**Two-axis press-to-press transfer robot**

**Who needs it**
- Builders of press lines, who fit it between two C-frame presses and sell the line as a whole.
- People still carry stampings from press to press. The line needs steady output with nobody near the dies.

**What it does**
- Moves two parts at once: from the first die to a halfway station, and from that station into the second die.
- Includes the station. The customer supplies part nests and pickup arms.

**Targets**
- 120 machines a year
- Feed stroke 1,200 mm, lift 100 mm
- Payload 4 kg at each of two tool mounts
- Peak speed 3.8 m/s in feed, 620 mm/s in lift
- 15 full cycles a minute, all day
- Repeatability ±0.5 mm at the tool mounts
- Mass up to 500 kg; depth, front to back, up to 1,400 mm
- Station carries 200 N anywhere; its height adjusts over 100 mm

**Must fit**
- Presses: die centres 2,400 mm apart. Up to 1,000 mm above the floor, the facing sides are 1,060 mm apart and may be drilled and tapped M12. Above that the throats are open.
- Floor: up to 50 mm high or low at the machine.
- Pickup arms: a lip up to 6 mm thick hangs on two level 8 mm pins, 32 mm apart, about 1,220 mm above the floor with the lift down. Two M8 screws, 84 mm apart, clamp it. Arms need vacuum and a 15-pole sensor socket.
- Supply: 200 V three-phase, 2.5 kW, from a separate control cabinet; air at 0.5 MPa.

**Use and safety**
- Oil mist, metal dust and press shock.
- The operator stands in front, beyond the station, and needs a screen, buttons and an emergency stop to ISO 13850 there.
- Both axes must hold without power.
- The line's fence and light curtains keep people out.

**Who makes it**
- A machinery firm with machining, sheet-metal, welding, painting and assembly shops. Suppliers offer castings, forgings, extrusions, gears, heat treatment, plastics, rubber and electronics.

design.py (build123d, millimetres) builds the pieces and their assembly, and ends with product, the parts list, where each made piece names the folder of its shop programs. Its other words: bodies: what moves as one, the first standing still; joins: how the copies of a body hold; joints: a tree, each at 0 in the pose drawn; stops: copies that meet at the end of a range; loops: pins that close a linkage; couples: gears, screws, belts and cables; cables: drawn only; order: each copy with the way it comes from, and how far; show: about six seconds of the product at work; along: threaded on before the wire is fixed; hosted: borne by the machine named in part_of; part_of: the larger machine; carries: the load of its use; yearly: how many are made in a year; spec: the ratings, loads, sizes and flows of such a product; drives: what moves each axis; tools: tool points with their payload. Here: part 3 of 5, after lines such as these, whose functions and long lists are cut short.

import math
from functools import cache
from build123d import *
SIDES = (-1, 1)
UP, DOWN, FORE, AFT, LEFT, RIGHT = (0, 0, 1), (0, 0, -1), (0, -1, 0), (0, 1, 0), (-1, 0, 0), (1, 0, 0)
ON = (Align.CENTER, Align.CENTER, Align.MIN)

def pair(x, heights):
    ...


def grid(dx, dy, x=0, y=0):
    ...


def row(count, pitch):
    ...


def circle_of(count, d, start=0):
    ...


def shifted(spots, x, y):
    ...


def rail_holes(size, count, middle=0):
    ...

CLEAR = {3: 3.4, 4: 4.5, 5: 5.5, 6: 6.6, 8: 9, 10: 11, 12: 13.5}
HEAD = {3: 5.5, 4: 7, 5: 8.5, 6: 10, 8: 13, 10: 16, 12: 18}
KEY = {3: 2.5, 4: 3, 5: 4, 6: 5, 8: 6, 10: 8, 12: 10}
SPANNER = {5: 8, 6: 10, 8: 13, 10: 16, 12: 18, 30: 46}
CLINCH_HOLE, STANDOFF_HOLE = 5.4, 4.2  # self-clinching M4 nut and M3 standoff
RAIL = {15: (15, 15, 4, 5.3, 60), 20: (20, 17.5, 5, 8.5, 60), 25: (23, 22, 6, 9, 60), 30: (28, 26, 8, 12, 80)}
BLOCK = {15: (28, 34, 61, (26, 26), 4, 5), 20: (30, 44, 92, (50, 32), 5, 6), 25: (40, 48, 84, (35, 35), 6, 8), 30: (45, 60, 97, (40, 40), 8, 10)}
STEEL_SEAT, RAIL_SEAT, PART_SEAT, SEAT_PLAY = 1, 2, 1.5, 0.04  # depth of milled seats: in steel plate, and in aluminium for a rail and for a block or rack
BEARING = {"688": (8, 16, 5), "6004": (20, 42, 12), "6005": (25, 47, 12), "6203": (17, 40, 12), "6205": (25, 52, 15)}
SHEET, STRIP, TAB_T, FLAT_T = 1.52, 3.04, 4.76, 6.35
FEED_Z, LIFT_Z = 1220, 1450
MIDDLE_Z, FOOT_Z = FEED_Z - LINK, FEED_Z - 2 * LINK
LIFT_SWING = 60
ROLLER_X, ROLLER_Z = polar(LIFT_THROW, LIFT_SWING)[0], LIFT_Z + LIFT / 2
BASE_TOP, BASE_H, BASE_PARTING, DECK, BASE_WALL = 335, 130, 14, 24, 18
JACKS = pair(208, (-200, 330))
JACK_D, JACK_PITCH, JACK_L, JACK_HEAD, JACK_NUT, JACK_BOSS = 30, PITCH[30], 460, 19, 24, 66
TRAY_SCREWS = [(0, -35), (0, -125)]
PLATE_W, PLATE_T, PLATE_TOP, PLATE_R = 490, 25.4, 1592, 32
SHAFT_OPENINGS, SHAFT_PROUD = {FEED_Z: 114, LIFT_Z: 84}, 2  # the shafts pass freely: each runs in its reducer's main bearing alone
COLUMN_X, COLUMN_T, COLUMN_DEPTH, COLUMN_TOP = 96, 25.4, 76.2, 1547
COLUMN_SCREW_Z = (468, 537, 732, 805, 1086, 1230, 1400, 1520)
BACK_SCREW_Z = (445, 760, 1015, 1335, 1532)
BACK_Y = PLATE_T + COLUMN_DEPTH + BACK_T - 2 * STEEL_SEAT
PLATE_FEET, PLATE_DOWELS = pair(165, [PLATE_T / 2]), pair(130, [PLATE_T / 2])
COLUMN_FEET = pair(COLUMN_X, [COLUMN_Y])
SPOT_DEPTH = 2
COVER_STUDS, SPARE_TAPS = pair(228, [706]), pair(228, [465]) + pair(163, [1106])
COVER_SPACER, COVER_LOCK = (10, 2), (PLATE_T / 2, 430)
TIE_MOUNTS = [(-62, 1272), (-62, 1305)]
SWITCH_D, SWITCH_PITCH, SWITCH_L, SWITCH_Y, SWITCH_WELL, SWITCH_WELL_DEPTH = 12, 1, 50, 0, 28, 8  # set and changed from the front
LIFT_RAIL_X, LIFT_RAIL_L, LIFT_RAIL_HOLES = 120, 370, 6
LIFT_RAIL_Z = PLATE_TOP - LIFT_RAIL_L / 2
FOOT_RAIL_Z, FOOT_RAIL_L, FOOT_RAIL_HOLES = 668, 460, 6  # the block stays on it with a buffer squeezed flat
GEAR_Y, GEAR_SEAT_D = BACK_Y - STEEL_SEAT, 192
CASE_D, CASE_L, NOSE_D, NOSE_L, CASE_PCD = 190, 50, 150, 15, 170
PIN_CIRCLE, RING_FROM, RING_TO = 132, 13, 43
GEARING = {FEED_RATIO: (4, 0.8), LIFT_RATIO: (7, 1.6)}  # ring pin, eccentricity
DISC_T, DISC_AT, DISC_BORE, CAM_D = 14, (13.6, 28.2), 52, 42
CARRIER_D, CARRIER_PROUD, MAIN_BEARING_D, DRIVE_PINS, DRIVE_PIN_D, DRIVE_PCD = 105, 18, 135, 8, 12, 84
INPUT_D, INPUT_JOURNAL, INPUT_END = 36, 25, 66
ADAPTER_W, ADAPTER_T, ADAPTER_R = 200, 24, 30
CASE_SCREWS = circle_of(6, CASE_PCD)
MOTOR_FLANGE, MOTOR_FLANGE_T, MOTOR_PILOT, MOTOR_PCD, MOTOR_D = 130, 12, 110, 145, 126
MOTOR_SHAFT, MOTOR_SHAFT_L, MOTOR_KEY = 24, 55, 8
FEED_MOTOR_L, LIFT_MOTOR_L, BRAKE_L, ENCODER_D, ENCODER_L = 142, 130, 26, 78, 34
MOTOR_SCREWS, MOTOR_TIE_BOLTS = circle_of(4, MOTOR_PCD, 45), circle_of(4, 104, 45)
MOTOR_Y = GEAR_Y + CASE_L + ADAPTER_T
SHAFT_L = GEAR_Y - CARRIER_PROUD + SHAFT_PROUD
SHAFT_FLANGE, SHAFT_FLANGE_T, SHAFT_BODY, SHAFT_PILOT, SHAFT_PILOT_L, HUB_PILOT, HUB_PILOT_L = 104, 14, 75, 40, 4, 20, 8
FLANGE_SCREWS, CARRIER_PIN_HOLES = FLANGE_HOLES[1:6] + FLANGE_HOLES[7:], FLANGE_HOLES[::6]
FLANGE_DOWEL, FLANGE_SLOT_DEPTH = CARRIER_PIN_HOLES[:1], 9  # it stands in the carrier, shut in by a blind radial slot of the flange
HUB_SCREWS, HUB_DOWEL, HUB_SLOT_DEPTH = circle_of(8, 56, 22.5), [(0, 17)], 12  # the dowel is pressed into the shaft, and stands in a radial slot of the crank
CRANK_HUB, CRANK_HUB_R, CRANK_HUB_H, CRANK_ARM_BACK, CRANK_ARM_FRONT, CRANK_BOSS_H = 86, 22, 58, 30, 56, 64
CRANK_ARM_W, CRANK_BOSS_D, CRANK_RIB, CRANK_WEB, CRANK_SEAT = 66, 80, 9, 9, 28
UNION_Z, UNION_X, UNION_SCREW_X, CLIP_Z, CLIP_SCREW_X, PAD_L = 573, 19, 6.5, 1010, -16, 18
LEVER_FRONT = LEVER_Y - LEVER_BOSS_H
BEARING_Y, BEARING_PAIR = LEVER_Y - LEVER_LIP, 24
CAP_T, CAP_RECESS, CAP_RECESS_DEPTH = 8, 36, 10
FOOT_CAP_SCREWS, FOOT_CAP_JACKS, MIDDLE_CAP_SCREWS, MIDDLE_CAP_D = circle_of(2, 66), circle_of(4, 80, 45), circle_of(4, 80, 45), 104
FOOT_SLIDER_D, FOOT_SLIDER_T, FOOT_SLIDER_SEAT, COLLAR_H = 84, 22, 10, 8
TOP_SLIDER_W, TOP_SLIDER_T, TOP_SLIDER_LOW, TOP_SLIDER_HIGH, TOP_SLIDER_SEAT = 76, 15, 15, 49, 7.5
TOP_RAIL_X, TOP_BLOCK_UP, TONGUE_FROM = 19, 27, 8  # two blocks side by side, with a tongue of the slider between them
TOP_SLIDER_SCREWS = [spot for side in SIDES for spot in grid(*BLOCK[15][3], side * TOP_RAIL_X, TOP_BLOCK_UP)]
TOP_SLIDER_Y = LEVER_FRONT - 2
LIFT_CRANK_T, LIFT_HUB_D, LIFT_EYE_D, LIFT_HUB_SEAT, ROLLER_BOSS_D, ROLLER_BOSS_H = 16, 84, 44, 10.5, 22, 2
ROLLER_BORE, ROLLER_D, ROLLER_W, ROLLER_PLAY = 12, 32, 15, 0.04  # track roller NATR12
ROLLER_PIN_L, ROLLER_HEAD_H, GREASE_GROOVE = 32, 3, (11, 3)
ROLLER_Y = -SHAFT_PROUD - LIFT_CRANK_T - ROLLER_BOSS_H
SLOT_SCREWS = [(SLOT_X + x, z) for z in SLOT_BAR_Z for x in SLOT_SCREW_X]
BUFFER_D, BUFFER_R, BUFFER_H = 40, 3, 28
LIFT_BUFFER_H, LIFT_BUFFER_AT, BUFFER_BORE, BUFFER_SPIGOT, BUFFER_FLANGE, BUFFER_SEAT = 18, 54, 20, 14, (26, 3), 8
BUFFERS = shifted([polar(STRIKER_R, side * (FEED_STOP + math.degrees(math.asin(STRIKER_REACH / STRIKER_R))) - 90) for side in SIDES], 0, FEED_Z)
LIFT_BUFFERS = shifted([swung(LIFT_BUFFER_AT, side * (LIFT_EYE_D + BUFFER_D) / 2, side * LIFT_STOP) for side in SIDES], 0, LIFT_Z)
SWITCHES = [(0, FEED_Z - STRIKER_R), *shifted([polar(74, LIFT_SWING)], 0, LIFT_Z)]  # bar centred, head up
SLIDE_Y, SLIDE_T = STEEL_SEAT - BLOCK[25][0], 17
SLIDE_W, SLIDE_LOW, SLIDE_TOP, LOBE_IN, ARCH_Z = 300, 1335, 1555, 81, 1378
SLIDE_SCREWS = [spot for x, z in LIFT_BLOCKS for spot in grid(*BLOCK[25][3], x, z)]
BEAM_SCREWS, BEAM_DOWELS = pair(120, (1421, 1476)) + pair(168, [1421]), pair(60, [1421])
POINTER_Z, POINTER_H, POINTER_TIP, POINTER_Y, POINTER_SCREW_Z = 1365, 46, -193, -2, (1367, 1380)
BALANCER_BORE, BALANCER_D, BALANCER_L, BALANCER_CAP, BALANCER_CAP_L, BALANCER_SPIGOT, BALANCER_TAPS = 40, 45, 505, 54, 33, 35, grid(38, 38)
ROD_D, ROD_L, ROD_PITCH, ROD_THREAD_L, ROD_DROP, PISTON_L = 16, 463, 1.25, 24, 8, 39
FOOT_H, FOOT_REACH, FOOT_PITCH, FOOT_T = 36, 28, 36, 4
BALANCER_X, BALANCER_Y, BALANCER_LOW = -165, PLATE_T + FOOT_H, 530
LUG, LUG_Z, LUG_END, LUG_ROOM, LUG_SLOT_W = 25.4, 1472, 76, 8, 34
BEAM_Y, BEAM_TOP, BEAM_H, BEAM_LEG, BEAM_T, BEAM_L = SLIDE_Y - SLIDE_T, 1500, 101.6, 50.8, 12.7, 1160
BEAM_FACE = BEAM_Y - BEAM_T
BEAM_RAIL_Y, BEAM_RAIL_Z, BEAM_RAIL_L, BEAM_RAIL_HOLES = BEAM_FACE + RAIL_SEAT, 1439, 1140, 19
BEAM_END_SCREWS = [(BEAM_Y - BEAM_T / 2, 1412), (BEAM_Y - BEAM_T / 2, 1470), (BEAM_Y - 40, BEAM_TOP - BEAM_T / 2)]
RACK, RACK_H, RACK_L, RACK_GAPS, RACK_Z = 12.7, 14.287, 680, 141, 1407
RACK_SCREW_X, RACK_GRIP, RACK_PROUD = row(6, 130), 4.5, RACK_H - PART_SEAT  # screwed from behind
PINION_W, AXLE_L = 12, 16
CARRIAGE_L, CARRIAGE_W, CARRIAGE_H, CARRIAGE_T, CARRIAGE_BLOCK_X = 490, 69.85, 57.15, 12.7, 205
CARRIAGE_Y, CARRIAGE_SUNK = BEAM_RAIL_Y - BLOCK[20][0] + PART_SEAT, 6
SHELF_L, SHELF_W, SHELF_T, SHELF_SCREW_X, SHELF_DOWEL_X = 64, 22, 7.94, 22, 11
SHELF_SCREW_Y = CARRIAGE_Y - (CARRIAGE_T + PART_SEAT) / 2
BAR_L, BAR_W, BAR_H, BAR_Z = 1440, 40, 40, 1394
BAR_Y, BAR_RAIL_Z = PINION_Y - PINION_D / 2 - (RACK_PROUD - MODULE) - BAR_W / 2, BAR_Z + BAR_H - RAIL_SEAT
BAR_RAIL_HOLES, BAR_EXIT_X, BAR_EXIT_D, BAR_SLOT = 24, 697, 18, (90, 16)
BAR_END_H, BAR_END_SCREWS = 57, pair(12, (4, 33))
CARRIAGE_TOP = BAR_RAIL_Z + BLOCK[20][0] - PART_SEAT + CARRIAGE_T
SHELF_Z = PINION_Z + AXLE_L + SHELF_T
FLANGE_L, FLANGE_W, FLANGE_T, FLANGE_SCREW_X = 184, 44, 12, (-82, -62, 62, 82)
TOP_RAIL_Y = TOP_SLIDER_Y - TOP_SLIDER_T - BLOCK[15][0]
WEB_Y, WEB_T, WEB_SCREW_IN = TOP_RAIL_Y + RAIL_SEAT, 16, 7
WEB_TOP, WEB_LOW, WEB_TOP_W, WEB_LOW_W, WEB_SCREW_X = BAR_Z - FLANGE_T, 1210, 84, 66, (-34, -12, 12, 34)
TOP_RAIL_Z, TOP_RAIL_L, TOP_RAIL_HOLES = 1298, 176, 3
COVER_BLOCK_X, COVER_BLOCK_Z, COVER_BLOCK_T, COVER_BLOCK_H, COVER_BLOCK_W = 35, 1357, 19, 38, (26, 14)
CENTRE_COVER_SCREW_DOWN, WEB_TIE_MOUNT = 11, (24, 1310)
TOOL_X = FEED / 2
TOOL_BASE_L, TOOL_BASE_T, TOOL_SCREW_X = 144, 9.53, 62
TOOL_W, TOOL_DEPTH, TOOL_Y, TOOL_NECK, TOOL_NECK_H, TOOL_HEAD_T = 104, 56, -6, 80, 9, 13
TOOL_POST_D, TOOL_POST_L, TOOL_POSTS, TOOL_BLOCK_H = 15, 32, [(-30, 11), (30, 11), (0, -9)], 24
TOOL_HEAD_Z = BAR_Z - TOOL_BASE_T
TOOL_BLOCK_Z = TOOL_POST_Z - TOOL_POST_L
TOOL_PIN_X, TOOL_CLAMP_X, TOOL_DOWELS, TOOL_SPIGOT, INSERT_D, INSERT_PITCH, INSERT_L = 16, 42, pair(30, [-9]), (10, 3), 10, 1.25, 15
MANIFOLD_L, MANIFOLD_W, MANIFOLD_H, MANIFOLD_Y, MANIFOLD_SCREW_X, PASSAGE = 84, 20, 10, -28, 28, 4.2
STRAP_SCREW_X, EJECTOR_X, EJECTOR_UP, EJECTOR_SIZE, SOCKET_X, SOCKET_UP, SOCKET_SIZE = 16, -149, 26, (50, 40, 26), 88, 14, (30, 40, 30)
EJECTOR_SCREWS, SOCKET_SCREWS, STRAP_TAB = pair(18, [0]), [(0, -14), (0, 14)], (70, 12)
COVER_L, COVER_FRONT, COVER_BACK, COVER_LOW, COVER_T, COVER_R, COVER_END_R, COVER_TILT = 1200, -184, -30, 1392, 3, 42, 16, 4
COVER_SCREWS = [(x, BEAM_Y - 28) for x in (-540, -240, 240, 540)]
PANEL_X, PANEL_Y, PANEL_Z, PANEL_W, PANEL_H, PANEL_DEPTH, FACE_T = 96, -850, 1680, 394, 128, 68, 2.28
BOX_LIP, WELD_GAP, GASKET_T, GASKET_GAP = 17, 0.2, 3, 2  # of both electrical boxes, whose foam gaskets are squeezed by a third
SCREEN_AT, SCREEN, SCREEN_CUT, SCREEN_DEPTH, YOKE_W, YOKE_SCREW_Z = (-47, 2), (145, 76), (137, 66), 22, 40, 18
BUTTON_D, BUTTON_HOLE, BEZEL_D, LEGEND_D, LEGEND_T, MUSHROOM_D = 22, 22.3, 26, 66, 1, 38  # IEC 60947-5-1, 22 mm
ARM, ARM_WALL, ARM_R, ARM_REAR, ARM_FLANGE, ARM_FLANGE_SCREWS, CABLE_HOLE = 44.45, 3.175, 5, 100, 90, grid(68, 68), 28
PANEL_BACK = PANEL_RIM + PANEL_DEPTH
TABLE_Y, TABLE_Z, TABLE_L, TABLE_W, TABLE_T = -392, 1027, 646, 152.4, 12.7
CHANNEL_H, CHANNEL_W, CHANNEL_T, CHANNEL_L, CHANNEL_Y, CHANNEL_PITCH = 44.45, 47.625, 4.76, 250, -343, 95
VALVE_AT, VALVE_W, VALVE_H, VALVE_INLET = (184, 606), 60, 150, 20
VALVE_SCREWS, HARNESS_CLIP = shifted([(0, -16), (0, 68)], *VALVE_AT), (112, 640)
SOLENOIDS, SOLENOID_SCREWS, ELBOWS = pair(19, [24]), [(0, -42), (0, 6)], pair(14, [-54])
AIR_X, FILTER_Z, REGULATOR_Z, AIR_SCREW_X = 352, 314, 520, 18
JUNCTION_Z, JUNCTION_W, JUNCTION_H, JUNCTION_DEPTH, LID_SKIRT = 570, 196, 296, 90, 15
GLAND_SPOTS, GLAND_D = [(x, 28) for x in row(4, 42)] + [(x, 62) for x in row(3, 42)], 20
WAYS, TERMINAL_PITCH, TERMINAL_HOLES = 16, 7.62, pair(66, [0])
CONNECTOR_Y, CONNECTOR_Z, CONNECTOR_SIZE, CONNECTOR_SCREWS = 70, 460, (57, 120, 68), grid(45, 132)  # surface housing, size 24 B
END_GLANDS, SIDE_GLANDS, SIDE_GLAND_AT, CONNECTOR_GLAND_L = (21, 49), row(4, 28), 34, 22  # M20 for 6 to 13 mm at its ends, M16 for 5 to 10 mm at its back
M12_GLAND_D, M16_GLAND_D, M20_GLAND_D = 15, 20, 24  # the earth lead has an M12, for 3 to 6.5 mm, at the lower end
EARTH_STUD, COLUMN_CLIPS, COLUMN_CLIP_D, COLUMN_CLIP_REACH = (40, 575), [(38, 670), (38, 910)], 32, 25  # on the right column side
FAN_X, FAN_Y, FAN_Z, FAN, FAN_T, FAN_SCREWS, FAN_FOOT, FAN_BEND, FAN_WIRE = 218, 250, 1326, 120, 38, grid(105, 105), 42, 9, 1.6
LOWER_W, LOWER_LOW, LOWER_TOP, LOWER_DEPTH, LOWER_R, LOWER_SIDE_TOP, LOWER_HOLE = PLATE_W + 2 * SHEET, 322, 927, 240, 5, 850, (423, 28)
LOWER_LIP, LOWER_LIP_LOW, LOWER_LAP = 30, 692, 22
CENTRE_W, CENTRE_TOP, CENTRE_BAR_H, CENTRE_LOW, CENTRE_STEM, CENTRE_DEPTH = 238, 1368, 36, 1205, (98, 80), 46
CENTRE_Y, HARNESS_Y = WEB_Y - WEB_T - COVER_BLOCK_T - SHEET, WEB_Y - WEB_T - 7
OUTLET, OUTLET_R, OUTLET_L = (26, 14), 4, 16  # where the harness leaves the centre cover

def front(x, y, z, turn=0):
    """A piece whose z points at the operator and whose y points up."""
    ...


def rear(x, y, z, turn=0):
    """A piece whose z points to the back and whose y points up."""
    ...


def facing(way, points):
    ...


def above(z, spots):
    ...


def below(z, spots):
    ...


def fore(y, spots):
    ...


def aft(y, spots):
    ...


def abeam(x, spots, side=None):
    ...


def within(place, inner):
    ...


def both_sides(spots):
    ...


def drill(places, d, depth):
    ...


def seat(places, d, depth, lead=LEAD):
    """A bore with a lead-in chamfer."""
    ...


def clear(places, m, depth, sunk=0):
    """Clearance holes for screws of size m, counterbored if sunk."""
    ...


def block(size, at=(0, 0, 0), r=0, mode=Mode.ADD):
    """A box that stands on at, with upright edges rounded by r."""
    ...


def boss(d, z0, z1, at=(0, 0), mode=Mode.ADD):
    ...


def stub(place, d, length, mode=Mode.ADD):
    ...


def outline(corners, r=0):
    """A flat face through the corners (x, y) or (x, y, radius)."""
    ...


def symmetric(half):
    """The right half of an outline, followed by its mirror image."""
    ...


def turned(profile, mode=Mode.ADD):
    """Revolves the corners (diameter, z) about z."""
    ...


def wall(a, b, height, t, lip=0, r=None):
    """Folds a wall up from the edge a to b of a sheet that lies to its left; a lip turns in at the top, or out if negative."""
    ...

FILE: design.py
def make_lower_cover():
    """Face down at z = 0, hanging from y = 0. Slots in its two short lips hook on to the studs; below them its sides lap the plate's edges, and are screwed on from outside.
    The sides fall away at the top to clear the lever."""
    low, cut, hook, fold = LOWER_LOW - LOWER_TOP, LOWER_SIDE_TOP - LOWER_TOP, LOWER_LIP_LOW - LOWER_TOP, LOWER_DEPTH - LOWER_R - 3 * SHEET
    x, lap = LOWER_W / 2 - LOWER_R - SHEET, hook - 4 - low
    with BuildPart() as cover:
        block((2 * x, -low, SHEET), (0, low / 2, 0))
        wall((x, low), (x, 0), LOWER_DEPTH, SHEET, LOWER_LIP, LOWER_R)
        wall((-x, 0), (-x, low), LOWER_DEPTH, SHEET, LOWER_LIP, LOWER_R)
        extrude(Plane.YZ * outline([(0, 40), (cut, 100), (cut, LOWER_DEPTH), (0, LOWER_DEPTH)]), LOWER_W, both=True, mode=Mode.SUBTRACT)
        block((LOWER_W, hook - low, LOWER_DEPTH), (0, (hook + low) / 2, fold), mode=Mode.SUBTRACT)
        for side in SIDES:
            block((SHEET, lap, LOWER_DEPTH + LOWER_LAP - fold), (side * (LOWER_W - SHEET) / 2, low + lap / 2, fold))
            clear(abeam(side * LOWER_W / 2, [(COVER_LOCK[1] - LOWER_TOP, LOWER_DEPTH + COVER_LOCK[0])]), 6, SHEET)
        drill(above(SHEET, [(0, LOWER_HOLE[0] - LOWER_TOP)]), LOWER_HOLE[1], SHEET)
        with BuildSketch(Plane.XY.offset(LOWER_DEPTH)):
            with Locations(shifted(COVER_STUDS, 0, -LOWER_TOP - 10.25)):
                SlotCenterToCenter(20, COVER_SPACER[0] + 0.5, rotation=90)
        extrude(amount=-SHEET, mode=Mode.SUBTRACT)
    return cover.part


def make_centre_cover():
    """Face down at z = 0, hanging from y = 0. The slot in its floor slides over the harness's grommet, so that it comes off with the harness in place."""
    top, low = (w / 2 - 2 * SHEET for w in CENTRE_STEM)
    neck, floor = -CENTRE_BAR_H - 4, CENTRE_LOW - CENTRE_TOP
    foot, outlet = floor + 2 * SHEET, HARNESS_Y - CENTRE_Y - OUTLET[1] / 2
    with BuildPart() as cover:
        extrude(outline(symmetric([(low, foot), (top, neck), (top, -CENTRE_BAR_H, 1.5), (CENTRE_W / 2, -CENTRE_BAR_H, 2), (CENTRE_W / 2, 0, 2)])), SHEET)
        wall((low, foot), (top, neck), CENTRE_DEPTH, SHEET)
        wall((-top, neck), (-low, foot), CENTRE_DEPTH, SHEET)
        wall((-low, foot), (low, foot), CENTRE_DEPTH, SHEET)
        slot = outline(symmetric([(OUTLET[0] / 2, outlet, OUTLET_R), (OUTLET[0] / 2, CENTRE_DEPTH)]))
        extrude(front(0, floor, 0) * slot, SHEET, dir=AFT, mode=Mode.SUBTRACT)
        clear(above(SHEET, pair(COVER_BLOCK_X, [COVER_BLOCK_Z - CENTRE_COVER_SCREW_DOWN - CENTRE_TOP])), 4, SHEET)
    return cover.part


# Standard parts


def hexagon(across, z0, z1, mode=Mode.ADD):
    extrude(Pos(0, 0, z0) * outline(circle_of(6, across / math.cos(math.radians(30)))), z1 - z0, dir=UP, mode=mode)


def hex_head(across, z0, z1):
    hexagon(across, z0, z1)
    edge = 0.06 * across
    for z, way in ((z0, 1), (z1, -1)):
        turned([(across, z), (1.2 * across, z), (1.2 * across, z + way * edge * 1.3)], Mode.SUBTRACT)


def shank(m, length):
    turned([(0, 0), (m, 0), (m, 0.1 * m - length), (0.8 * m, -length), (0, -length)])


@cache
def standard(name):
    """Screws bear on z = 0 and point down; nuts, washers and pins stand on z = 0."""
    kind, size = name.split()
    m, length = (float(v) for v in (size.lstrip("M") + "x0").split("x")[:2])
    with BuildPart() as part:
        if kind == "ISO4762":
            shank(m, length)
            turned([(0, 0), (HEAD[m], 0), (HEAD[m], 0.9 * m), (0.9 * HEAD[m], m), (0, m)])
            hexagon(KEY[m], 0.45 * m, m, Mode.SUBTRACT)
        elif kind == "ISO7380":
            d, high = {3: 5.7, 4: 7.6, 5: 9.5}.get(m, 1.75 * m), 0.55 * m
            shank(m, length)
            turned([(0, 0), (d, 0), (d, 0.15 * high), (0.9 * d, 0.4 * high), (0.66 * d, 0.8 * high), (0.42 * d, high), (0, high)])
            hexagon(0.6 * m, 0.3 * high, high, Mode.SUBTRACT)
        elif kind == "ISO4017":
            hex_head(SPANNER[m], 0, round(0.65 * m))
            shank(m, length)
        elif kind == "ISO4026":
            shank(m, length)
            hexagon(m / 2, -m / 2, 0, Mode.SUBTRACT)
        elif kind in ("ISO4032", "ISO4035"):
            high = m / 2 if kind == "ISO4035" else {6: 5.2, 12: 10.8, 30: JACK_NUT}[m]
            hex_head(SPANNER[m], 0, high)
            boss(m, 0, high, mode=Mode.SUBTRACT)
        elif kind == "ISO7040":
            hex_head(SPANNER[m], 0, 5.2)
            turned([(0, 5.2), (9.4, 5.2), (8, 7), (0, 7)])
            boss(m, 0, 7, mode=Mode.SUBTRACT)
        elif kind in ("ISO7089", "ISO7093"):
            bore, thick = {5: (5.3, 1), 6: (6.4, 1.6), 8: (8.4, 1.6), 10: (10.5, 2), 12: (13, 2.5)}[m]
            d, thick = (2 * m, thick) if kind == "ISO7089" else (3 * m, m / 4 if m > 6 else thick)
            turned([(bore, 0), (d, 0), (d, thick), (bore, thick)])
        elif kind in ("ISO2338", "ISO8734"):
            turned([(0, 0), (0.8 * m, 0), (m, 0.1 * m), (m, length - 0.1 * m), (0.8 * m, length), (0, length)])
        elif kind == "CLINCH":
            turned([(m, -0.9), (CLINCH_HOLE, -0.9), (CLINCH_HOLE, 0), (7.9, 0), (7.9, 2), (m, 2)])
        elif kind == "STANDOFF":
            turned([(m, 0), (STANDOFF_HOLE, 0), (STANDOFF_HOLE, length), (m, length)])
    return part.part


@cache
def ring(bore, d, z0, z1):
    with BuildPart() as part:
        turned([(bore, z0), (d, z0), (d, z1), (bore, z1)])
    return part.part


def inner_ring(size):
    bore, d, width = BEARING[size]
    return ring(bore, bore + 0.32 * (d - bore), 0, width)


@cache
def outer_ring(size):
    """With its balls and seals."""
    bore, d, width = BEARING[size]
    seal, land = bore + 0.32 * (d - bore) + 0.06, d - 0.3 * (d - bore)
    with BuildPart() as part:
        turned([(seal, 0.3), (land, 0.3), (land, 0), (d, 0), (d, width), (land, width), (land, width - 0.3), (seal, width - 0.3)])
    return part.part


def rail_section(size, play=0):
    w, h = RAIL[size][0] / 2 + play, RAIL[size][1]
    return Plane.YZ * outline(symmetric([(w, 0), (w, 0.32 * h + play), (w - 2, 0.32 * h + 2 + play), (w - 2, 0.82 * h - 2 - play), (w, 0.82 * h - play), (w, h - 1 + play), (w - 1, h + play)]))


@cache
def rail(size, length, holes):
    """Along x, on z = 0."""
    _, h, m, sunk, _ = RAIL[size]
    with BuildPart() as part:
        extrude(rail_section(size), length / 2, both=True)
        clear(above(h, [(x, 0) for x in rail_holes(size, holes)]), m, h, sunk)
    return part.part


@cache
def grease_nipple():
    """DIN 71412 A, M6; it bears on z = 0."""
    with BuildPart() as nipple:
        shank(6, 5.5)
        hexagon(7, 0, 3)
        turned([(0, 3), (5, 3), (5, 5.5), (6.5, 7), (6.5, 8), (4.5, 10), (0, 10)])
    return nipple.part


@cache
def guide_block(size):
    """About the foot of its rail, with its grease nipple toward -x."""
    h, w, length, pattern, m, depth = BLOCK[size]
    with BuildPart() as part:
        block((length - 22, w, h - 5), (0, 0, 5))
        block((length, w - 2, h - 6), (0, 0, 5), 2)
        extrude(rail_section(size, 0.03), length, both=True, mode=Mode.SUBTRACT)
        drill(above(h, grid(*pattern)), m, depth)
        with Locations(abeam(-length / 2, [(0, (h + RAIL[size][1]) / 2)])):
            add(grease_nipple())
    return part.part


# Cycloidal reducer: z runs rearward from its mounting face


@cache
def reducer_case(ratio):
    """The pin ring, with one pin more than the discs have lobes."""
    end = CASE_L + 6
    with BuildPart() as case:
        turned([(MAIN_BEARING_D, -NOSE_L), (NOSE_D - 2, -NOSE_L), (NOSE_D - 0.04, 1 - NOSE_L), (NOSE_D - 0.04, 0), (CASE_D, 0), (CASE_D, CASE_L), (MOTOR_PILOT - 0.04, CASE_L),
                (MOTOR_PILOT - 0.04, end - 1), (MOTOR_PILOT - 2, end), (INPUT_D + 0.1, end), (INPUT_D + 0.1, RING_TO), (PIN_CIRCLE, RING_TO), (PIN_CIRCLE, RING_FROM), (MAIN_BEARING_D, RING_FROM)])
        with Locations([(x, y, RING_FROM) for x, y in circle_of(ratio + 1, PIN_CIRCLE)]):
            Cylinder(GEARING[ratio][0] / 2, RING_TO - RING_FROM, align=ON)
        clear(above(CASE_L, CASE_SCREWS), 10, CASE_L)
    return case.part


@cache
def cycloid_disc(ratio):
    (pin, e), pins, r = GEARING[ratio], ratio + 1, PIN_CIRCLE / 2

    def flank(t):
        lean = math.atan2(math.sin(-ratio * t), r / (e * pins) - math.cos(ratio * t))
        reach = pin / 2 + 0.08
        return r * math.cos(t) - reach * math.cos(t + lean) - e * math.cos(pins * t), reach * math.sin(t + lean) - r * math.sin(t) + e * math.sin(pins * t)

    with BuildPart() as disc:
        rim = Edge.make_spline([Vector(*flank(2 * math.pi * k / (12 * ratio))) for k in range(12 * ratio)], periodic=True)
        holes = [(DISC_BORE + 0.06, (0, 0))] + [(DRIVE_PIN_D + 2 * e + 0.1, spot) for spot in circle_of(DRIVE_PINS, DRIVE_PCD)]
        extrude(Face(Wire([rim]), [Wire.make_circle(d / 2, Plane((*spot, 0))) for d, spot in holes]), DISC_T, dir=UP)
    return disc.part


@cache
def reducer_carrier():
    with BuildPart() as carrier:
        boss(CARRIER_D - 0.06, -CARRIER_PROUD, RING_FROM + 0.4)
        with Locations([(x, y, RING_FROM) for x, y in circle_of(DRIVE_PINS, DRIVE_PCD)]):
            Cylinder(DRIVE_PIN_D / 2, RING_TO - RING_FROM - 0.6, align=ON)
        boss(INPUT_JOURNAL + 0.06, 2, RING_FROM + 1, mode=Mode.SUBTRACT)
        seat(below(-CARRIER_PROUD, [(0, 0)]), SHAFT_PILOT, SHAFT_PILOT_L + 1)
        drill(below(-CARRIER_PROUD, FLANGE_SCREWS), 8, 19)
        drill(below(-CARRIER_PROUD, CARRIER_PIN_HOLES), 8, 13)
    return carrier.part


@cache
def reducer_input(ratio):
    """Two opposed eccentrics on a shaft that is bored and keyed for the motor's."""
    e, bottom = GEARING[ratio][1], CASE_L + ADAPTER_T - MOTOR_SHAFT_L - 1
    with BuildPart() as shaft:
        boss(INPUT_JOURNAL, 3, DISC_AT[0])
        boss(INPUT_D, DISC_AT[0], INPUT_END)
        for side, z in zip((1, -1), DISC_AT):
            boss(CAM_D, z, z + DISC_T, (side * e, 0))
        seat(above(INPUT_END, [(0, 0)]), MOTOR_SHAFT + 0.02, INPUT_END - bottom)
        block((MOTOR_KEY + 0.04, MOTOR_SHAFT / 2 + 3.3, INPUT_END - bottom), (0, MOTOR_SHAFT / 4 + 1.65, bottom), mode=Mode.SUBTRACT)
    return shaft.part


# Servo motor: z runs rearward from its flange


@cache
def motor_frame(length):
    end = length + ENCODER_L
    with BuildPart() as frame:
        block((MOTOR_FLANGE, MOTOR_FLANGE, MOTOR_FLANGE_T), r=10)
        extrude(Pos(0, 0, MOTOR_FLANGE_T) * outline(circle_of(8, MOTOR_D / math.cos(math.radians(22.5)), 22.5), 20), length - MOTOR_FLANGE_T, dir=UP)
        turned([(0, -3), (MOTOR_PILOT - 1, -3), (MOTOR_PILOT - 0.04, -2.5), (MOTOR_PILOT - 0.04, 0), (0, 0)])
        turned([(0, length), (ENCODER_D, length), (ENCODER_D, end, 5), (0, end)])
        for at in MOTOR_TIE_BOLTS:
            add(Pos(*at, length) * standard("ISO4762 M5x8"))
        # Sockets for power and for the encoder
        for d, z, at in ((34, length - 30, MOTOR_D / 2), (20, length + 16, ENCODER_D / 2)):
            stub(facing((-1, 0, 0), [(4 - at, 0, z)]), d, 32)
            stub(facing((-1, 0, 0), [(-at - 14, 0, z)]), d + 4, 10)
        turned([(0, -3), (26, -3), (26, 2), (BEARING["6205"][1], 2), (BEARING["6205"][1], 17), (MOTOR_D - 8, 17), (MOTOR_D - 8, length - 16), (BEARING["6203"][1], length - 16),
                (BEARING["6203"][1], length - 4), (20, length - 4), (20, length), (ENCODER_D - 5, length), (ENCODER_D - 5, end - 3), (0, end - 3)], Mode.SUBTRACT)
        clear(above(MOTOR_FLANGE_T, MOTOR_SCREWS), 8, MOTOR_FLANGE_T)
    return frame.part


@cache
def motor_rotor(length, stack):
    """With its key, magnets and encoder disc."""
    with BuildPart() as rotor:
        turned([(0, -MOTOR_SHAFT_L), (MOTOR_SHAFT - 2, -MOTOR_SHAFT_L), (MOTOR_SHAFT, 1 - MOTOR_SHAFT_L), (MOTOR_SHAFT, -4), (24.96, -4), (24.96, 17.1), (30, 17.1), (30, 28), (69, 28), (69, stack - 8),
                (24, stack - 8), (24, length - 16.1), (16.96, length - 16.1), (16.96, length + 10), (50, length + 10), (50, length + 12), (0, length + 12)])
        block((MOTOR_KEY, 7, 36), (0, MOTOR_SHAFT / 2 - 0.5, 5 - MOTOR_SHAFT_L))
    return rotor.part


@cache
def motor_stator(stack):
    with BuildPart() as stator:
        turned([(76, 19), (108, 19), (108, 28), (MOTOR_D - 8, 28), (MOTOR_D - 8, stack - 8), (108, stack - 8), (108, stack), (76, stack), (76, stack - 8), (70, stack - 8), (70, 28), (76, 28)])
    return stator.part


# Other bought units


def jack_screw():
    """Stands on its head."""
    with BuildPart() as screw:
        hex_head(SPANNER[JACK_D], 0, JACK_HEAD)
        turned([(0, JACK_HEAD), (JACK_D, JACK_HEAD), (JACK_D, JACK_HEAD + JACK_L - 2), (JACK_D - 4, JACK_HEAD + JACK_L), (0, JACK_HEAD + JACK_L)])
    return screw.part


def track_roller():
    """With its inner ring and side plates."""
    with BuildPart() as roller:
        turned([(ROLLER_BORE, 0), (23, 0), (23, 0.5), (ROLLER_D - 1, 0.5), (ROLLER_D, 1), (ROLLER_D, ROLLER_W - 1), (ROLLER_D - 1, ROLLER_W - 0.5), (23, ROLLER_W - 0.5),
                (23, ROLLER_W), (ROLLER_BORE, ROLLER_W)])
    return roller.part


def shoulder_screw():
    with BuildPart() as screw:
        turned([(0, 5.5), (12, 5.5), (13, 5), (13, 0), (8, 0), (8, -AXLE_L), (6, -AXLE_L), (6, -AXLE_L - 10.4), (4.8, -AXLE_L - 11), (0, -AXLE_L - 11)])
        hexagon(4, 2, 5.5, Mode.SUBTRACT)
    return screw.part


def buffer(height):
    flange, shoulder = BUFFER_FLANGE[0], height - BUFFER_FLANGE[1]
    with BuildPart() as part:
        turned([(BUFFER_BORE, 0), (BUFFER_D, 0), (BUFFER_D, height, BUFFER_R), (flange, height), (flange, shoulder), (BUFFER_BORE, shoulder)])
    return part.part


def proximity_switch():
    """Senses at z = 0."""
    with BuildPart() as switch:
        turned([(0, 0), (SWITCH_D, 0), (SWITCH_D, SWITCH_L - 8), (9, SWITCH_L - 8), (9, SWITCH_L), (0, SWITCH_L)])
    return switch.part


def balancer_barrel():
    """With a push-in fitting at the lower port and a silencer at the upper one."""
    top_cap = BALANCER_L - BALANCER_CAP_L
    with BuildPart() as barrel:
        boss(BALANCER_D, 0, BALANCER_L)
        for at in BALANCER_TAPS:
            boss(6, 0, BALANCER_L, at)
        for z in (0, top_cap):
            block((BALANCER_CAP, BALANCER_CAP, BALANCER_CAP_L), (0, 0, z), 4)
            stub(aft(BALANCER_CAP / 2, [(0, z + BALANCER_CAP_L / 2)]), 14, 16)
        boss(BALANCER_SPIGOT, -4, 0)
        boss(BALANCER_SPIGOT, BALANCER_L, BALANCER_L + 20)
        boss(BALANCER_BORE, BALANCER_CAP_L, top_cap, mode=Mode.SUBTRACT)
        boss(ROD_D + 0.06, top_cap, BALANCER_L + 20, mode=Mode.SUBTRACT)
        drill(below(0, BALANCER_TAPS) + above(BALANCER_L, BALANCER_TAPS), 6, 16)
    return barrel.part


def balancer_rod():
    """Its shoulder is z = 0."""
    with BuildPart() as rod:
        turned([(0, ROD_THREAD_L), (10, ROD_THREAD_L), (12, ROD_THREAD_L - 1), (12, 0), (ROD_D, 0), (ROD_D, -ROD_L), (BALANCER_BORE - 0.1, -ROD_L),
                (BALANCER_BORE - 0.1, -ROD_L - PISTON_L), (0, -ROD_L - PISTON_L)])
    return rod.part


def balancer_foot():
    """About the cylinder's axis, with the face of its cap at z = 0."""
    with BuildPart() as foot:
        block((BALANCER_CAP, FOOT_H - 6, FOOT_T), (0, -FOOT_H / 2 - 3, 0))
        block((BALANCER_CAP, FOOT_T, FOOT_REACH + 10), (0, FOOT_T / 2 - FOOT_H, 0))
        drill(above(FOOT_T, [(0, 0)]), BALANCER_SPIGOT + 0.5, FOOT_T)
        clear(above(FOOT_T, BALANCER_TAPS[::2]), 6, FOOT_T)
        drill(aft(FOOT_T - FOOT_H, pair(FOOT_PITCH / 2, [FOOT_REACH])), 10, FOOT_T)
    return foot.part


VALVE_TAPS = [spot for at in SOLENOIDS for spot in shifted(SOLENOID_SCREWS, *at)]


def valve_base():
    """Sub-base with the outlet block and the push-in inlet at its lower end."""
    with BuildPart() as base:
        block((VALVE_W, VALVE_H, 18), r=2)
        block((VALVE_W, 48, 58), (0, 24 - VALVE_H / 2, 0), 2)
        stub(fore(-VALVE_H / 2, [(0, 30)]), 17, VALVE_INLET)
        clear(above(18, shifted(VALVE_SCREWS, -VALVE_AT[0], -VALVE_AT[1])), 5, 18)
        drill(above(18, VALVE_TAPS), 3, 9)
        drill(above(58, ELBOWS), 10, 9)
    return base.part


def solenoid_valve():
    with BuildPart() as valve:
        block((19, 96, 28), r=2)
        block((19, 34, 40), (0, 31, 0), 2)
        stub(above(28, [(0, -28), (0, -8)]), 11, 10)
        clear(above(28, SOLENOID_SCREWS), 3, 28)
    return valve.part


def elbow():
    """A push-in elbow whose tube leaves toward -y."""
    with BuildPart() as part:
        turned([(0, -7), (10, -7), (10, 0), (13, 0), (13, 17, 3), (0, 17)])
        stub(fore(0, [(0, 10)]), 11, 20)
    return part.part


def air_unit(size, bowl):
    """A regulator with push-in fittings; its back is z = 0 and its knob points along y. The one with a filter bowl has a tee at its outlet."""
    middle = size / 2
    with BuildPart() as unit:
        block((size, size, size), r=6)
        stub(aft(middle, [(0, middle)]), size - 14, 30)
        stub(aft(middle + 30, [(0, middle)]), 40, 36)
        for side in SIDES:
            stub(abeam(side * middle, [(0, middle)]), 18, 16)
        if bowl:
            stub(fore(-middle, [(0, middle)]), size - 8, 24)
            stub(aft(0, [(-middle - 8, middle)]), 11, 24)
        drill(below(0, pair(AIR_SCREW_X, [0])), 5, 10)
    return unit.part


def filter_bowl():
    with BuildPart() as bowl:
        turned([(0, 0), (56, 0), (54, 90, 14), (18, 90), (18, 110), (0, 110)])
        turned([(0, 0), (50, 0), (48, 86, 12), (0, 86)], Mode.SUBTRACT)
    return bowl.part


def gauge():
    with BuildPart() as part:
        turned([(0, 0), (14, 0), (14, 8), (42, 8), (42, 28), (38, 28), (38, 26), (0, 26)])
        block((1.5, 16, 0.8), (0, 6, 26))
    return part.part


def tube_union():
    """Straight union on a foot; its screw is at the origin and its bore runs along y."""
    x = UNION_X - UNION_SCREW_X
    with BuildPart() as union:
        block((x + 11, 14, 4), ((x + 1) / 2, 0, 0), 2)
        block((10, 12, 12), (x, 0, 0))
        stub(fore(22, [(x, 15)]), 12, 44)
        drill(aft(22, [(x, 15)]), 6.2, 44)
        clear(above(4, [(0, 0)]), 4, 4)
    return union.part


def p_clip(bore=18, reach=-CLIP_SCREW_X, m=4):
    """Its screw is at the origin and its bore runs along y."""
    middle = [(reach, bore / 2 + 1.5)]
    with BuildPart() as clip:
        block((reach + 6, 12, 1.5), (reach / 2 - 3, 0, 0))
        stub(fore(6, middle), bore + 3, 12)
        drill(aft(6, middle), bore, 12)
        clear(above(1.5, [(0, 0)]), m, 1.5)
    return clip.part


def earth_lug():
    """Its barrel points along -y."""
    with BuildPart() as lug:
        boss(12, 0, 1)
        block((6, 12, 1), (0, -8, 0))
        stub(fore(-10, [(0, 3)]), 6, 10)
        drill(above(1, [(0, 0)]), 6.4, 1)
    return lug.part


def tie_mount():
    with BuildPart() as mount:
        turned([(CLEAR[4], 0), (18, 0), (16, 6), (9, 6), (9, 2), (CLEAR[4], 2)])
    return mount.part


def ejector():
    """With its silencer toward -x."""
    w, h, t = EJECTOR_SIZE
    with BuildPart() as part:
        block(EJECTOR_SIZE, r=2)
        stub(abeam(-w / 2, [(0, t / 2)]), 15, 12)
        stub(abeam(w / 2, [(0, t / 2)]), 11, 14)
        stub(fore(-h / 2, [(0, t / 2)]) + aft(h / 2, [(0, t / 2)]), 11, 8)
        drill(below(0, EJECTOR_SCREWS), 4, 11)
    return part.part


def vacuum_switch():
    with BuildPart() as switch:
        block((26, 11, 10), r=2)
    return switch.part


def tool_socket():
    """A D-sub socket in its shell, for the sensors of the pickup arm."""
    t = SOCKET_SIZE[2]
    with BuildPart() as socket:
        block(SOCKET_SIZE, r=2)
        block((11, 28, 5), (0, 0, t), 3)
        block((8, 25, 4), (0, 0, t + 1), 2.5, Mode.SUBTRACT)
        drill(below(0, SOCKET_SCREWS), 4, 11)
    return socket.part


def straight_fitting():
    with BuildPart() as fitting:
        turned([(2.5, -4), (5, -4), (5, 0), (9.5, 0), (9.5, 16), (6.1, 16), (6.1, 4), (2.5, 4)])
    return fitting.part


def operator(kind):
    """A 22 mm panel device, with the front of the panel at z = 0."""
    with BuildPart() as device:
        turned([(0, -40), (20, -40), (20, -16), (BUTTON_D, -16), (BUTTON_D, 0), (BEZEL_D, 0), (BEZEL_D, 7, 1.5), (19, 7), (19, 4), (0, 4)])
        if kind == "selector":
            boss(19, 4, 10)
            add(Rot(0, 0, 28) * Box(6, 22, 22, align=ON, mode=Mode.PRIVATE))
        if kind == "buzzer":
            boss(19, 4, 8)
            drill(above(8, circle_of(6, 11) + [(0, 0)]), 3, 2)
    return device.part


def lens():
    with BuildPart() as part:
        turned([(0, 4), (18.6, 4), (18.6, 10, 2), (0, 10)])
    return part.part


def mushroom():
    with BuildPart() as part:
        turned([(0, 4), (18.6, 4), (18.6, 14), (MUSHROOM_D, 16), (MUSHROOM_D, 28, 5), (0, 29)])
    return part.part


def screen():
    with BuildPart() as part:
        block((*SCREEN, 5), r=2)
        block((SCREEN_CUT[0] - 1, SCREEN_CUT[1] - 1, SCREEN_DEPTH), (0, 0, -SCREEN_DEPTH), 2)
        block((112, 38, 1), (0, 0, 4), mode=Mode.SUBTRACT)
        drill(below(-SCREEN_DEPTH, [(0, y) for y in row(2, 2 * YOKE_SCREW_Z)]), 4, 9)
    return part.part


def screen_glass():
    with BuildPart() as glass:
        block((112, 38, 0.8), (0, 0, 4))
    return glass.part


def grommet():
    """Lines the hole through the panel box and the flange of its arm."""
    grip = SHEET + FLAT_T
    with BuildPart() as part:
        turned([(18, -3), (CABLE_HOLE + 6, -3), (CABLE_HOLE + 6, 0), (CABLE_HOLE, 0), (CABLE_HOLE, grip), (CABLE_HOLE + 2, grip), (CABLE_HOLE - 2, grip + 3), (18, grip + 3)])
    return part.part


def harness_grommet():
    """Split, to go round the harness; the underside of the centre cover is z = 0."""
    (w, t), lip = OUTLET, 2
    with BuildPart() as part:
        block((w + 2 * lip, t + 2 * lip, OUTLET_L + SHEET + lip), (0, 0, -OUTLET_L), OUTLET_R)
        block((2 * w, 2 * t, SHEET), mode=Mode.SUBTRACT)
        block((w, t, SHEET), r=OUTLET_R)
        block((w - 4, 7, 2 * OUTLET_L), (0, 0, -OUTLET_L), 3, Mode.SUBTRACT)
    return part.part


def gland():
    with BuildPart() as part:
        hex_head(24, 0, 5)
        turned([(0, -10), (GLAND_D, -10), (GLAND_D, 9), (23, 9), (23, 26, 6), (0, 26)])
        drill(above(26, [(0, 0)]), 13, 36)
    return part.part


def gland_nut():
    with BuildPart() as nut:
        hex_head(26, 0, 5)
        drill(above(5, [(0, 0)]), GLAND_D, 5)
    return nut.part


def arm_plug():
    """A ribbed insert for the end of the panel arm, with a hole for the cable."""
    inner = ARM - 2 * ARM_WALL
    with BuildPart() as plug:
        block((ARM, ARM, 4), r=ARM_R)
        block((inner, inner, 14), (0, 0, -14), ARM_R - ARM_WALL)
        block((inner - 6, inner - 6, 14), (0, 0, -14), 2, Mode.SUBTRACT)
        seat(above(4, [(0, 0)]), 10, 4, 1.5)
    return plug.part


def terminal_strip():
    """Each way has two screws, one above the other, that are bridged."""
    with BuildPart() as strip:
        block((2 * TERMINAL_HOLES[-1][0] + 10, 24, 6), r=2)
        block((WAYS * TERMINAL_PITCH, 24, 18))
        with Locations([(x, y, 10) for x in row(WAYS, TERMINAL_PITCH) for y in (-7.5, 7.5)]):
            Box(6.2, 9, 8, align=ON, mode=Mode.SUBTRACT)
        clear(above(6, TERMINAL_HOLES), 4, 6)
    return strip.part


def base_connector():
    """Surface housing of a rectangular connector, with a gland for each of its eight cables; the cabinet's keyed plug goes into its mouth."""
    w, length, h = CONNECTOR_SIZE
    ends = [(0, z) for z in END_GLANDS]
    with BuildPart() as housing:
        block((w, length + 24, 5), r=4)
        block(CONNECTOR_SIZE, r=4)
        stub(aft(length / 2, ends) + fore(-length / 2, ends[1:]), M20_GLAND_D, CONNECTOR_GLAND_L)
        stub(fore(-length / 2, ends[:1]), M12_GLAND_D, CONNECTOR_GLAND_L)
        stub(abeam(w / 2, [(y, SIDE_GLAND_AT) for y in SIDE_GLANDS]), M16_GLAND_D, CONNECTOR_GLAND_L)
        block((35, 104, 14), (0, 0, h - 14), 3, Mode.SUBTRACT)
        for d, spots in ((4, shifted([(x, y) for x in row(2, 12) for y in row(4, 9)], 0, -30)), (1.6, shifted([(x, y) for x in row(5, 5) for y in row(10, 5.5)], 0, 20))):
            stub(above(h - 14, spots), d, 9)
        block((4, 6, 12), (15.5, 30, h - 14))
        clear(above(5, CONNECTOR_SCREWS), 5, 5)
    return housing.part


def fan_guard():
    with BuildPart() as guard:
        with BuildSketch():
            for d in range(FAN - 4, 20, -14):
                Circle(d / 2)
                Circle(d / 2 - FAN_WIRE, mode=Mode.SUBTRACT)
            for turn in (45, -45):
                Rectangle(2 * math.hypot(*FAN_SCREWS[0]), 2 * FAN_WIRE, rotation=turn)
            with Locations(FAN_SCREWS):
                Circle(4.5)
                Circle(CLEAR[4] / 2, mode=Mode.SUBTRACT)
        extrude(amount=FAN_WIRE)
    return guard.part


def fan():
    with BuildPart() as part:
        for z in (0, FAN_T - 4):
            block((FAN, FAN, 4), (0, 0, z), 7)
        boss(FAN, 0, FAN_T)
        with Locations([(x, y, 0) for x, y in FAN_SCREWS]):
            Cylinder(4.5, FAN_T, align=ON)
        boss(FAN - 5, 0, FAN_T, mode=Mode.SUBTRACT)
        boss(48, 0, FAN_T - 3)
        with PolarLocations(FAN / 4, 4, 45):
            Box(FAN / 2 - 3, 5, 3, align=ON)
        with Locations((0, 0, FAN_T / 2)), PolarLocations(38, 7):
            Box(34, 34, 1.5, rotation=(35, 0, 0))
        clear(above(FAN_T, FAN_SCREWS), 4, FAN_T)
    return part.part

# Places of the drives. The lift's reducer is turned with its crank, by one pitch of its screws.

FEED_SHAFT, LIFT_SHAFT = front(0, GEAR_Y - CARRIER_PROUD, FEED_Z), front(0, GEAR_Y - CARRIER_PROUD, LIFT_Z, LIFT_SWING)
FEED_GEAR, LIFT_GEAR = rear(0, GEAR_Y, FEED_Z), rear(0, GEAR_Y, LIFT_Z, -LIFT_SWING)
FEED_MOTOR, LIFT_MOTOR = rear(0, MOTOR_Y, FEED_Z), rear(0, MOTOR_Y, LIFT_Z)
FEED_STACK, LIFT_STACK = (length - 18 - BRAKE_L for length in (FEED_MOTOR_L, LIFT_MOTOR_L))
SHAFTS, MOTORS = (FEED_SHAFT, LIFT_SHAFT), (FEED_MOTOR, LIFT_MOTOR)


def eccentrics(gear, ratio):
    return [gear * Rot(0, 0, turn) * Pos(GEARING[ratio][1], 0, z) for turn, z in zip((0, 180), DISC_AT)]


def bearing_pair(z):
    return fore(BEARING_Y, [(0, z)]) + fore(BEARING_Y - BEARING_PAIR / 2, [(0, z)])


def across(x, y, z):
    """A plate that stands across the press line, with its own x toward the back."""
    return Location(Plane((x, y, z), x_dir=(0, 1, 0), z_dir=(1, 0, 0)))


def leftward(x, y, z):
    return Location(Plane((x, y, z), x_dir=(0, -1, 0), z_dir=(-1, 0, 0)))


def each(places, inner):
    return [place * at for place in places for at in inner]


def on_panel(spots, depth=0):
    return fore(PANEL_Y + depth, shifted(spots, PANEL_X, PANEL_Z))


PANEL_FLOOR = PANEL_BACK - SHEET - PANEL_Y
TOOLS = [Pos(side * TOOL_X, BAR_Y, 0) for side in SIDES]
TOOL_BACK, TOOL_MID = BAR_Y + TOOL_Y + TOOL_DEPTH / 2, TOOL_BLOCK_Z - TOOL_BLOCK_H / 2
PORT_Y, PORT_Z = BAR_Y + MANIFOLD_Y - MANIFOLD_W / 2 + 5.5, TOOL_BLOCK_Z + MANIFOLD_H / 2
EJECTORS = [front(side * (TOOL_X + EJECTOR_X), TOOL_BACK, TOOL_MID + EJECTOR_UP, 90 - 90 * side) for side in SIDES]
SOCKETS = fore(TOOL_BACK, pair(TOOL_X + SOCKET_X, [TOOL_MID + SOCKET_UP]))
UNIONS = [front(side * UNION_SCREW_X, LEVER_FRONT, UNION_Z, 90 - 90 * side) for side in SIDES]
TIE_MOUNT_AT = fore(0, TIE_MOUNTS) + fore(WEB_Y - WEB_T, [WEB_TIE_MOUNT])
FILTER, REGULATOR = front(AIR_X, PLATE_T, FILTER_Z), front(AIR_X, PLATE_T, REGULATOR_Z)
FILTER_SIZE, REGULATOR_SIZE = 70, 54
VALVES = front(VALVE_AT[0], 0, VALVE_AT[1])
JUNCTION = rear(0, BACK_Y, JUNCTION_Z)
GLANDS, LID = within(JUNCTION, fore(-JUNCTION_H / 2, GLAND_SPOTS)), front(0, BACK_Y + JUNCTION_DEPTH + GASKET_GAP + SHEET, JUNCTION_Z)
CONNECTOR = across(COLUMN_X + COLUMN_T / 2, CONNECTOR_Y, CONNECTOR_Z)
BALANCER_AT, ROD_Z = Pos(BALANCER_X, BALANCER_Y, BALANCER_LOW), LUG_Z - LUG / 2 - ROD_DROP
BALANCER_FEET = within(BALANCER_AT, (Rot(0, 180, 0), Pos(0, 0, BALANCER_L)))
LIFT_CRANK, ROLLER = front(0, -SHAFT_PROUD, LIFT_Z, LIFT_SWING), front(ROLLER_X, ROLLER_Y, ROLLER_Z)
TOOL_CLAMPS = each(TOOLS, fore(TOOL_Y - TOOL_DEPTH / 2, pair(TOOL_CLAMP_X, [TOOL_MID])))
CLIPS_ON_COLUMN, EARTH = [across(COLUMN_X + COLUMN_T / 2, *at) for at in COLUMN_CLIPS], across(COLUMN_X + COLUMN_T / 2, *EARTH_STUD)
FAN_AT = across(FAN_X, FAN_Y, FAN_Z)
TABLE_TOP = TABLE_Z + TABLE_T
CHANNEL_TOP = TABLE_TOP + 2 * CHANNEL_H


def rail_screws(place, size, holes):
    return within(place, above(RAIL[size][1] - RAIL[size][3], [(x, 0) for x in rail_holes(size, holes)]))


LIFT_RAILS = [front(side * LIFT_RAIL_X, STEEL_SEAT, LIFT_RAIL_Z, 90) for side in SIDES]
FOOT_RAIL, TOP_RAILS = front(0, STEEL_SEAT, FOOT_RAIL_Z, 90), [rear(side * TOP_RAIL_X, TOP_RAIL_Y, TOP_RAIL_Z, 90) for side in SIDES]
BEAM_RAIL, BAR_RAIL = front(0, BEAM_RAIL_Y, BEAM_RAIL_Z), Pos(0, BAR_Y, BAR_RAIL_Z)
BEAM_RACK, BAR_RACK = front(0, BEAM_FACE + PART_SEAT, RACK_Z), rear(0, BAR_Y + BAR_W / 2 - PART_SEAT, RACK_Z)
RACK_SCREWS = below(-RACK_GRIP, [(x, 0) for x in RACK_SCREW_X])
CARRIAGE_BLOCKS = [Pos(side * CARRIAGE_BLOCK_X, 0, 0) * Rot(0, 0, 90 + 90 * side) for side in SIDES]  # nipples outward

# Screws, nuts, washers and pins: the standard part, the body that carries it, and its places.
# Cap screws are of class 12.9. Every screw of the drives, the linkage and the head is set with medium thread locker, and the manifold plugs with sealant.
FASTENERS = {
    "Jack nut": ("ISO4032 M30x2", "frame", above(BASE_TOP, JACKS)),
    "Base dowel": ("ISO2338 10x40", "frame", below(BASE_TOP + 20, PLATE_DOWELS)),
    "Base screw": ("ISO4762 M12x45", "frame", below(BASE_TOP - DECK + SPOT_DEPTH, PLATE_FEET + COLUMN_FEET)),
    "Tray screw": ("ISO7380 M6x10", "frame", above(BASE_TOP + SHEET, TRAY_SCREWS)),
    "Column screw": ("ISO4762 M8x30", "frame", fore(9, pair(COLUMN_X, COLUMN_SCREW_Z))),
    "Back screw": ("ISO4762 M10x25", "frame", aft(BACK_Y - 10.5, pair(COLUMN_X, BACK_SCREW_Z))),
    "Switch nut": ("ISO4035 M12x1", "frame", fore(SWITCH_WELL_DEPTH, SWITCHES)),
    "Lift rail screw": ("ISO4762 M6x25", "frame", [at for place in LIFT_RAILS for at in rail_screws(place, 25, LIFT_RAIL_HOLES)]),
    "Foot rail screw": ("ISO4762 M8x25", "frame", rail_screws(FOOT_RAIL, 30, FOOT_RAIL_HOLES)),
    "Case screw": ("ISO4762 M10x90", "frame", each(MOTORS, above(0, CASE_SCREWS))),
    "Motor screw": ("ISO4762 M8x25", "frame", each(MOTORS, above(MOTOR_FLANGE_T, MOTOR_SCREWS))),
    "Feed flange screw": ("ISO4762 M8x30", "feed crank", within(FEED_SHAFT, above(SHAFT_FLANGE_T, FLANGE_SCREWS))),
    "Lift flange screw": ("ISO4762 M8x30", "lift crank", within(LIFT_SHAFT, above(SHAFT_FLANGE_T, FLANGE_SCREWS))),
    "Feed flange dowel": ("ISO8734 8x20", "feed crank", within(FEED_SHAFT, above(-13, FLANGE_DOWEL))),
    "Lift flange dowel": ("ISO8734 8x20", "lift crank", within(LIFT_SHAFT, above(-13, FLANGE_DOWEL))),
    "Feed hub dowel": ("ISO8734 6x24", "feed crank", within(FEED_SHAFT, above(SHAFT_L - 13, HUB_DOWEL))),
    "Lift hub dowel": ("ISO8734 6x24", "lift crank", within(LIFT_SHAFT, above(SHAFT_L - 13, HUB_DOWEL))),
    "Feed hub screw": ("ISO4762 M10x50", "feed crank", within(FEED_SHAFT, above(SHAFT_L + CRANK_HUB_H - CRANK_SEAT, HUB_SCREWS))),
    "Lift hub screw": ("ISO4762 M10x25", "lift crank", within(LIFT_SHAFT, above(SHAFT_L + LIFT_CRANK_T - LIFT_HUB_SEAT, HUB_SCREWS))),
    "Roller plug": ("ISO4026 M5x6", "lift crank", [ROLLER * Pos(0, 0, ROLLER_W + ROLLER_HEAD_H)]),
    "Buffer screw": ("ISO4762 M8x45", "frame", fore(BUFFER_SEAT - BUFFER_H, BUFFERS)),
    "Lift buffer screw": ("ISO4762 M8x35", "frame", fore(BUFFER_SEAT - LIFT_BUFFER_H, LIFT_BUFFERS)),
    "Middle washer": ("ISO7093 M10", "feed crank", fore(BEARING_Y - BEARING_PAIR, [(0, MIDDLE_Z)])),
    "Middle screw": ("ISO7380 M10x60", "feed crank", fore(BEARING_Y - BEARING_PAIR - 2.5, [(0, MIDDLE_Z)])),
    "Foot washer": ("ISO7093 M8", "foot", fore(BEARING_Y - BEARING_PAIR, [(0, FOOT_Z)])),
    "Foot screw": ("ISO7380 M8x16", "foot", fore(BEARING_Y - BEARING_PAIR - 2, [(0, FOOT_Z)])),
    "Top washer": ("ISO7093 M8", "top slider", aft(BEARING_Y, [(0, FEED_Z)])),
    "Top screw": ("ISO7380 M8x50", "top slider", aft(BEARING_Y + 2, [(0, FEED_Z)])),
    "Foot slider screw": ("ISO4762 M8x20", "foot", fore(STEEL_SEAT - BLOCK[30][0] - FOOT_SLIDER_T + FOOT_SLIDER_SEAT, grid(*BLOCK[30][3], 0, FOOT_Z))),
    "Top slider screw": ("ISO4762 M4x12", "top slider", aft(TOP_SLIDER_Y - TOP_SLIDER_SEAT, shifted(TOP_SLIDER_SCREWS, 0, FEED_Z))),
    "Cap screw": ("ISO4762 M6x16", "lever", fore(LEVER_FRONT - CAP_T + 4, shifted(MIDDLE_CAP_SCREWS, 0, MIDDLE_Z) + shifted(FOOT_CAP_SCREWS, 0, FOOT_Z))),
    "Union screw": ("ISO4762 M4x12", "lever", fore(LEVER_FRONT - 4, pair(UNION_SCREW_X, [UNION_Z]))),
    "Clip screw": ("ISO7380 M4x10", "lever", fore(LEVER_FRONT - 1.5, [(CLIP_SCREW_X, CLIP_Z)])),
    "Slide screw": ("ISO4762 M6x20", "head", fore(BEAM_Y + 4.5, SLIDE_SCREWS)),
    "Slot screw": ("ISO4762 M8x20", "head", fore(BEAM_Y + 8.5, SLOT_SCREWS)),
    "Lug screw": ("ISO4762 M10x25", "head", fore(BEAM_Y + 10.5, [(BALANCER_X, LUG_Z)])),
    "Rod nut": (f"ISO4035 M12x{ROD_PITCH}", "head", above(LUG_Z - LUG / 2 - 6, [(BALANCER_X, BALANCER_Y)])),
    "Beam dowel": ("ISO2338 8x24", "head", fore(SLIDE_Y - 4, BEAM_DOWELS)),
    "Beam screw": ("ISO4762 M8x20", "head", aft(SLIDE_Y - 8.5, BEAM_SCREWS)),
    "Pointer screw": ("ISO7380 M4x8", "head", abeam(-SLIDE_W / 2 - SHEET, [(SLIDE_Y - SLIDE_T / 2, z) for z in POINTER_SCREW_Z])),
    "Beam rail screw": ("ISO4762 M5x18", "head", rail_screws(BEAM_RAIL, 20, BEAM_RAIL_HOLES)),
    "Beam rack screw": ("ISO4762 M4x10", "head", within(BEAM_RACK, RACK_SCREWS)),
    "Head end screw": ("ISO7380 M5x12", "head", [at for side in SIDES for at in abeam(side * (BEAM_L / 2 + STRIP), BEAM_END_SCREWS)]),
    "Head cover washer": ("ISO7093 M5", "head", above(BEAM_TOP + COVER_T, COVER_SCREWS)),
    "Head cover screw": ("ISO7380 M5x12", "head", above(BEAM_TOP + COVER_T + 1, COVER_SCREWS)),
    "Beam block screw": ("ISO4762 M5x10", "carriage", fore(CARRIAGE_Y - CARRIAGE_T + CARRIAGE_SUNK, both_sides(grid(*BLOCK[20][3], CARRIAGE_BLOCK_X, BEAM_RAIL_Z)))),
    "Bar block screw": ("ISO4762 M5x10", "carriage", above(CARRIAGE_TOP - CARRIAGE_SUNK, both_sides(grid(*BLOCK[20][3], CARRIAGE_BLOCK_X, BAR_Y)))),
    "Shelf dowel": ("ISO2338 4x14", "carriage", below(SHELF_Z + 7, pair(SHELF_DOWEL_X, [SHELF_SCREW_Y]))),
    "Shelf screw": ("ISO4762 M5x12", "carriage", below(SHELF_Z - SHELF_T + 5, pair(SHELF_SCREW_X, [SHELF_SCREW_Y]))),
    "Bar rail screw": ("ISO4762 M5x16", "bar", rail_screws(BAR_RAIL, 20, BAR_RAIL_HOLES)),
    "Bar rack screw": ("ISO4762 M4x10", "bar", within(BAR_RACK, RACK_SCREWS)),
    "Bar end screw": ("ISO7380 M4x12", "bar", [at for side in SIDES for at in abeam(side * (BAR_L / 2 + TAB_T), shifted(BAR_END_SCREWS, BAR_Y, BAR_Z))]),
    "Flange screw": ("ISO4762 M6x20", "bar", below(WEB_TOP, [(x, BAR_Y) for x in FLANGE_SCREW_X])),
    "Web screw": ("ISO4762 M6x16", "bar", above(BAR_Z - 6.5, [(x, WEB_Y - WEB_T + WEB_SCREW_IN) for x in WEB_SCREW_X])),
    "Top rail screw": ("ISO4762 M4x18", "bar", [at for place in TOP_RAILS for at in rail_screws(place, 15, TOP_RAIL_HOLES)]),
    "Cover block screw": ("ISO4762 M4x18", "bar", aft(WEB_Y - 4.5, pair(COVER_BLOCK_X, [COVER_BLOCK_Z]))),
    "Centre cover screw": ("ISO7380 M4x8", "bar", fore(CENTRE_Y, pair(COVER_BLOCK_X, [COVER_BLOCK_Z - CENTRE_COVER_SCREW_DOWN]))),
    "Web mount screw": ("ISO7380 M4x8", "bar", each(TIE_MOUNT_AT[2:], [Pos(0, 0, 2)])),
    "Tool dowel": ("ISO2338 6x24", "bar", each(TOOLS, above(BAR_Z - 17, TOOL_DOWELS))),
    "Tool base screw": ("ISO4762 M6x18", "bar", each(TOOLS, below(TOOL_HEAD_Z, pair(TOOL_SCREW_X, [0])))),
    "Tool post screw": ("ISO4762 M6x80", "bar", each(TOOLS, below(TOOL_BLOCK_Z - TOOL_BLOCK_H + 7, TOOL_POSTS))),
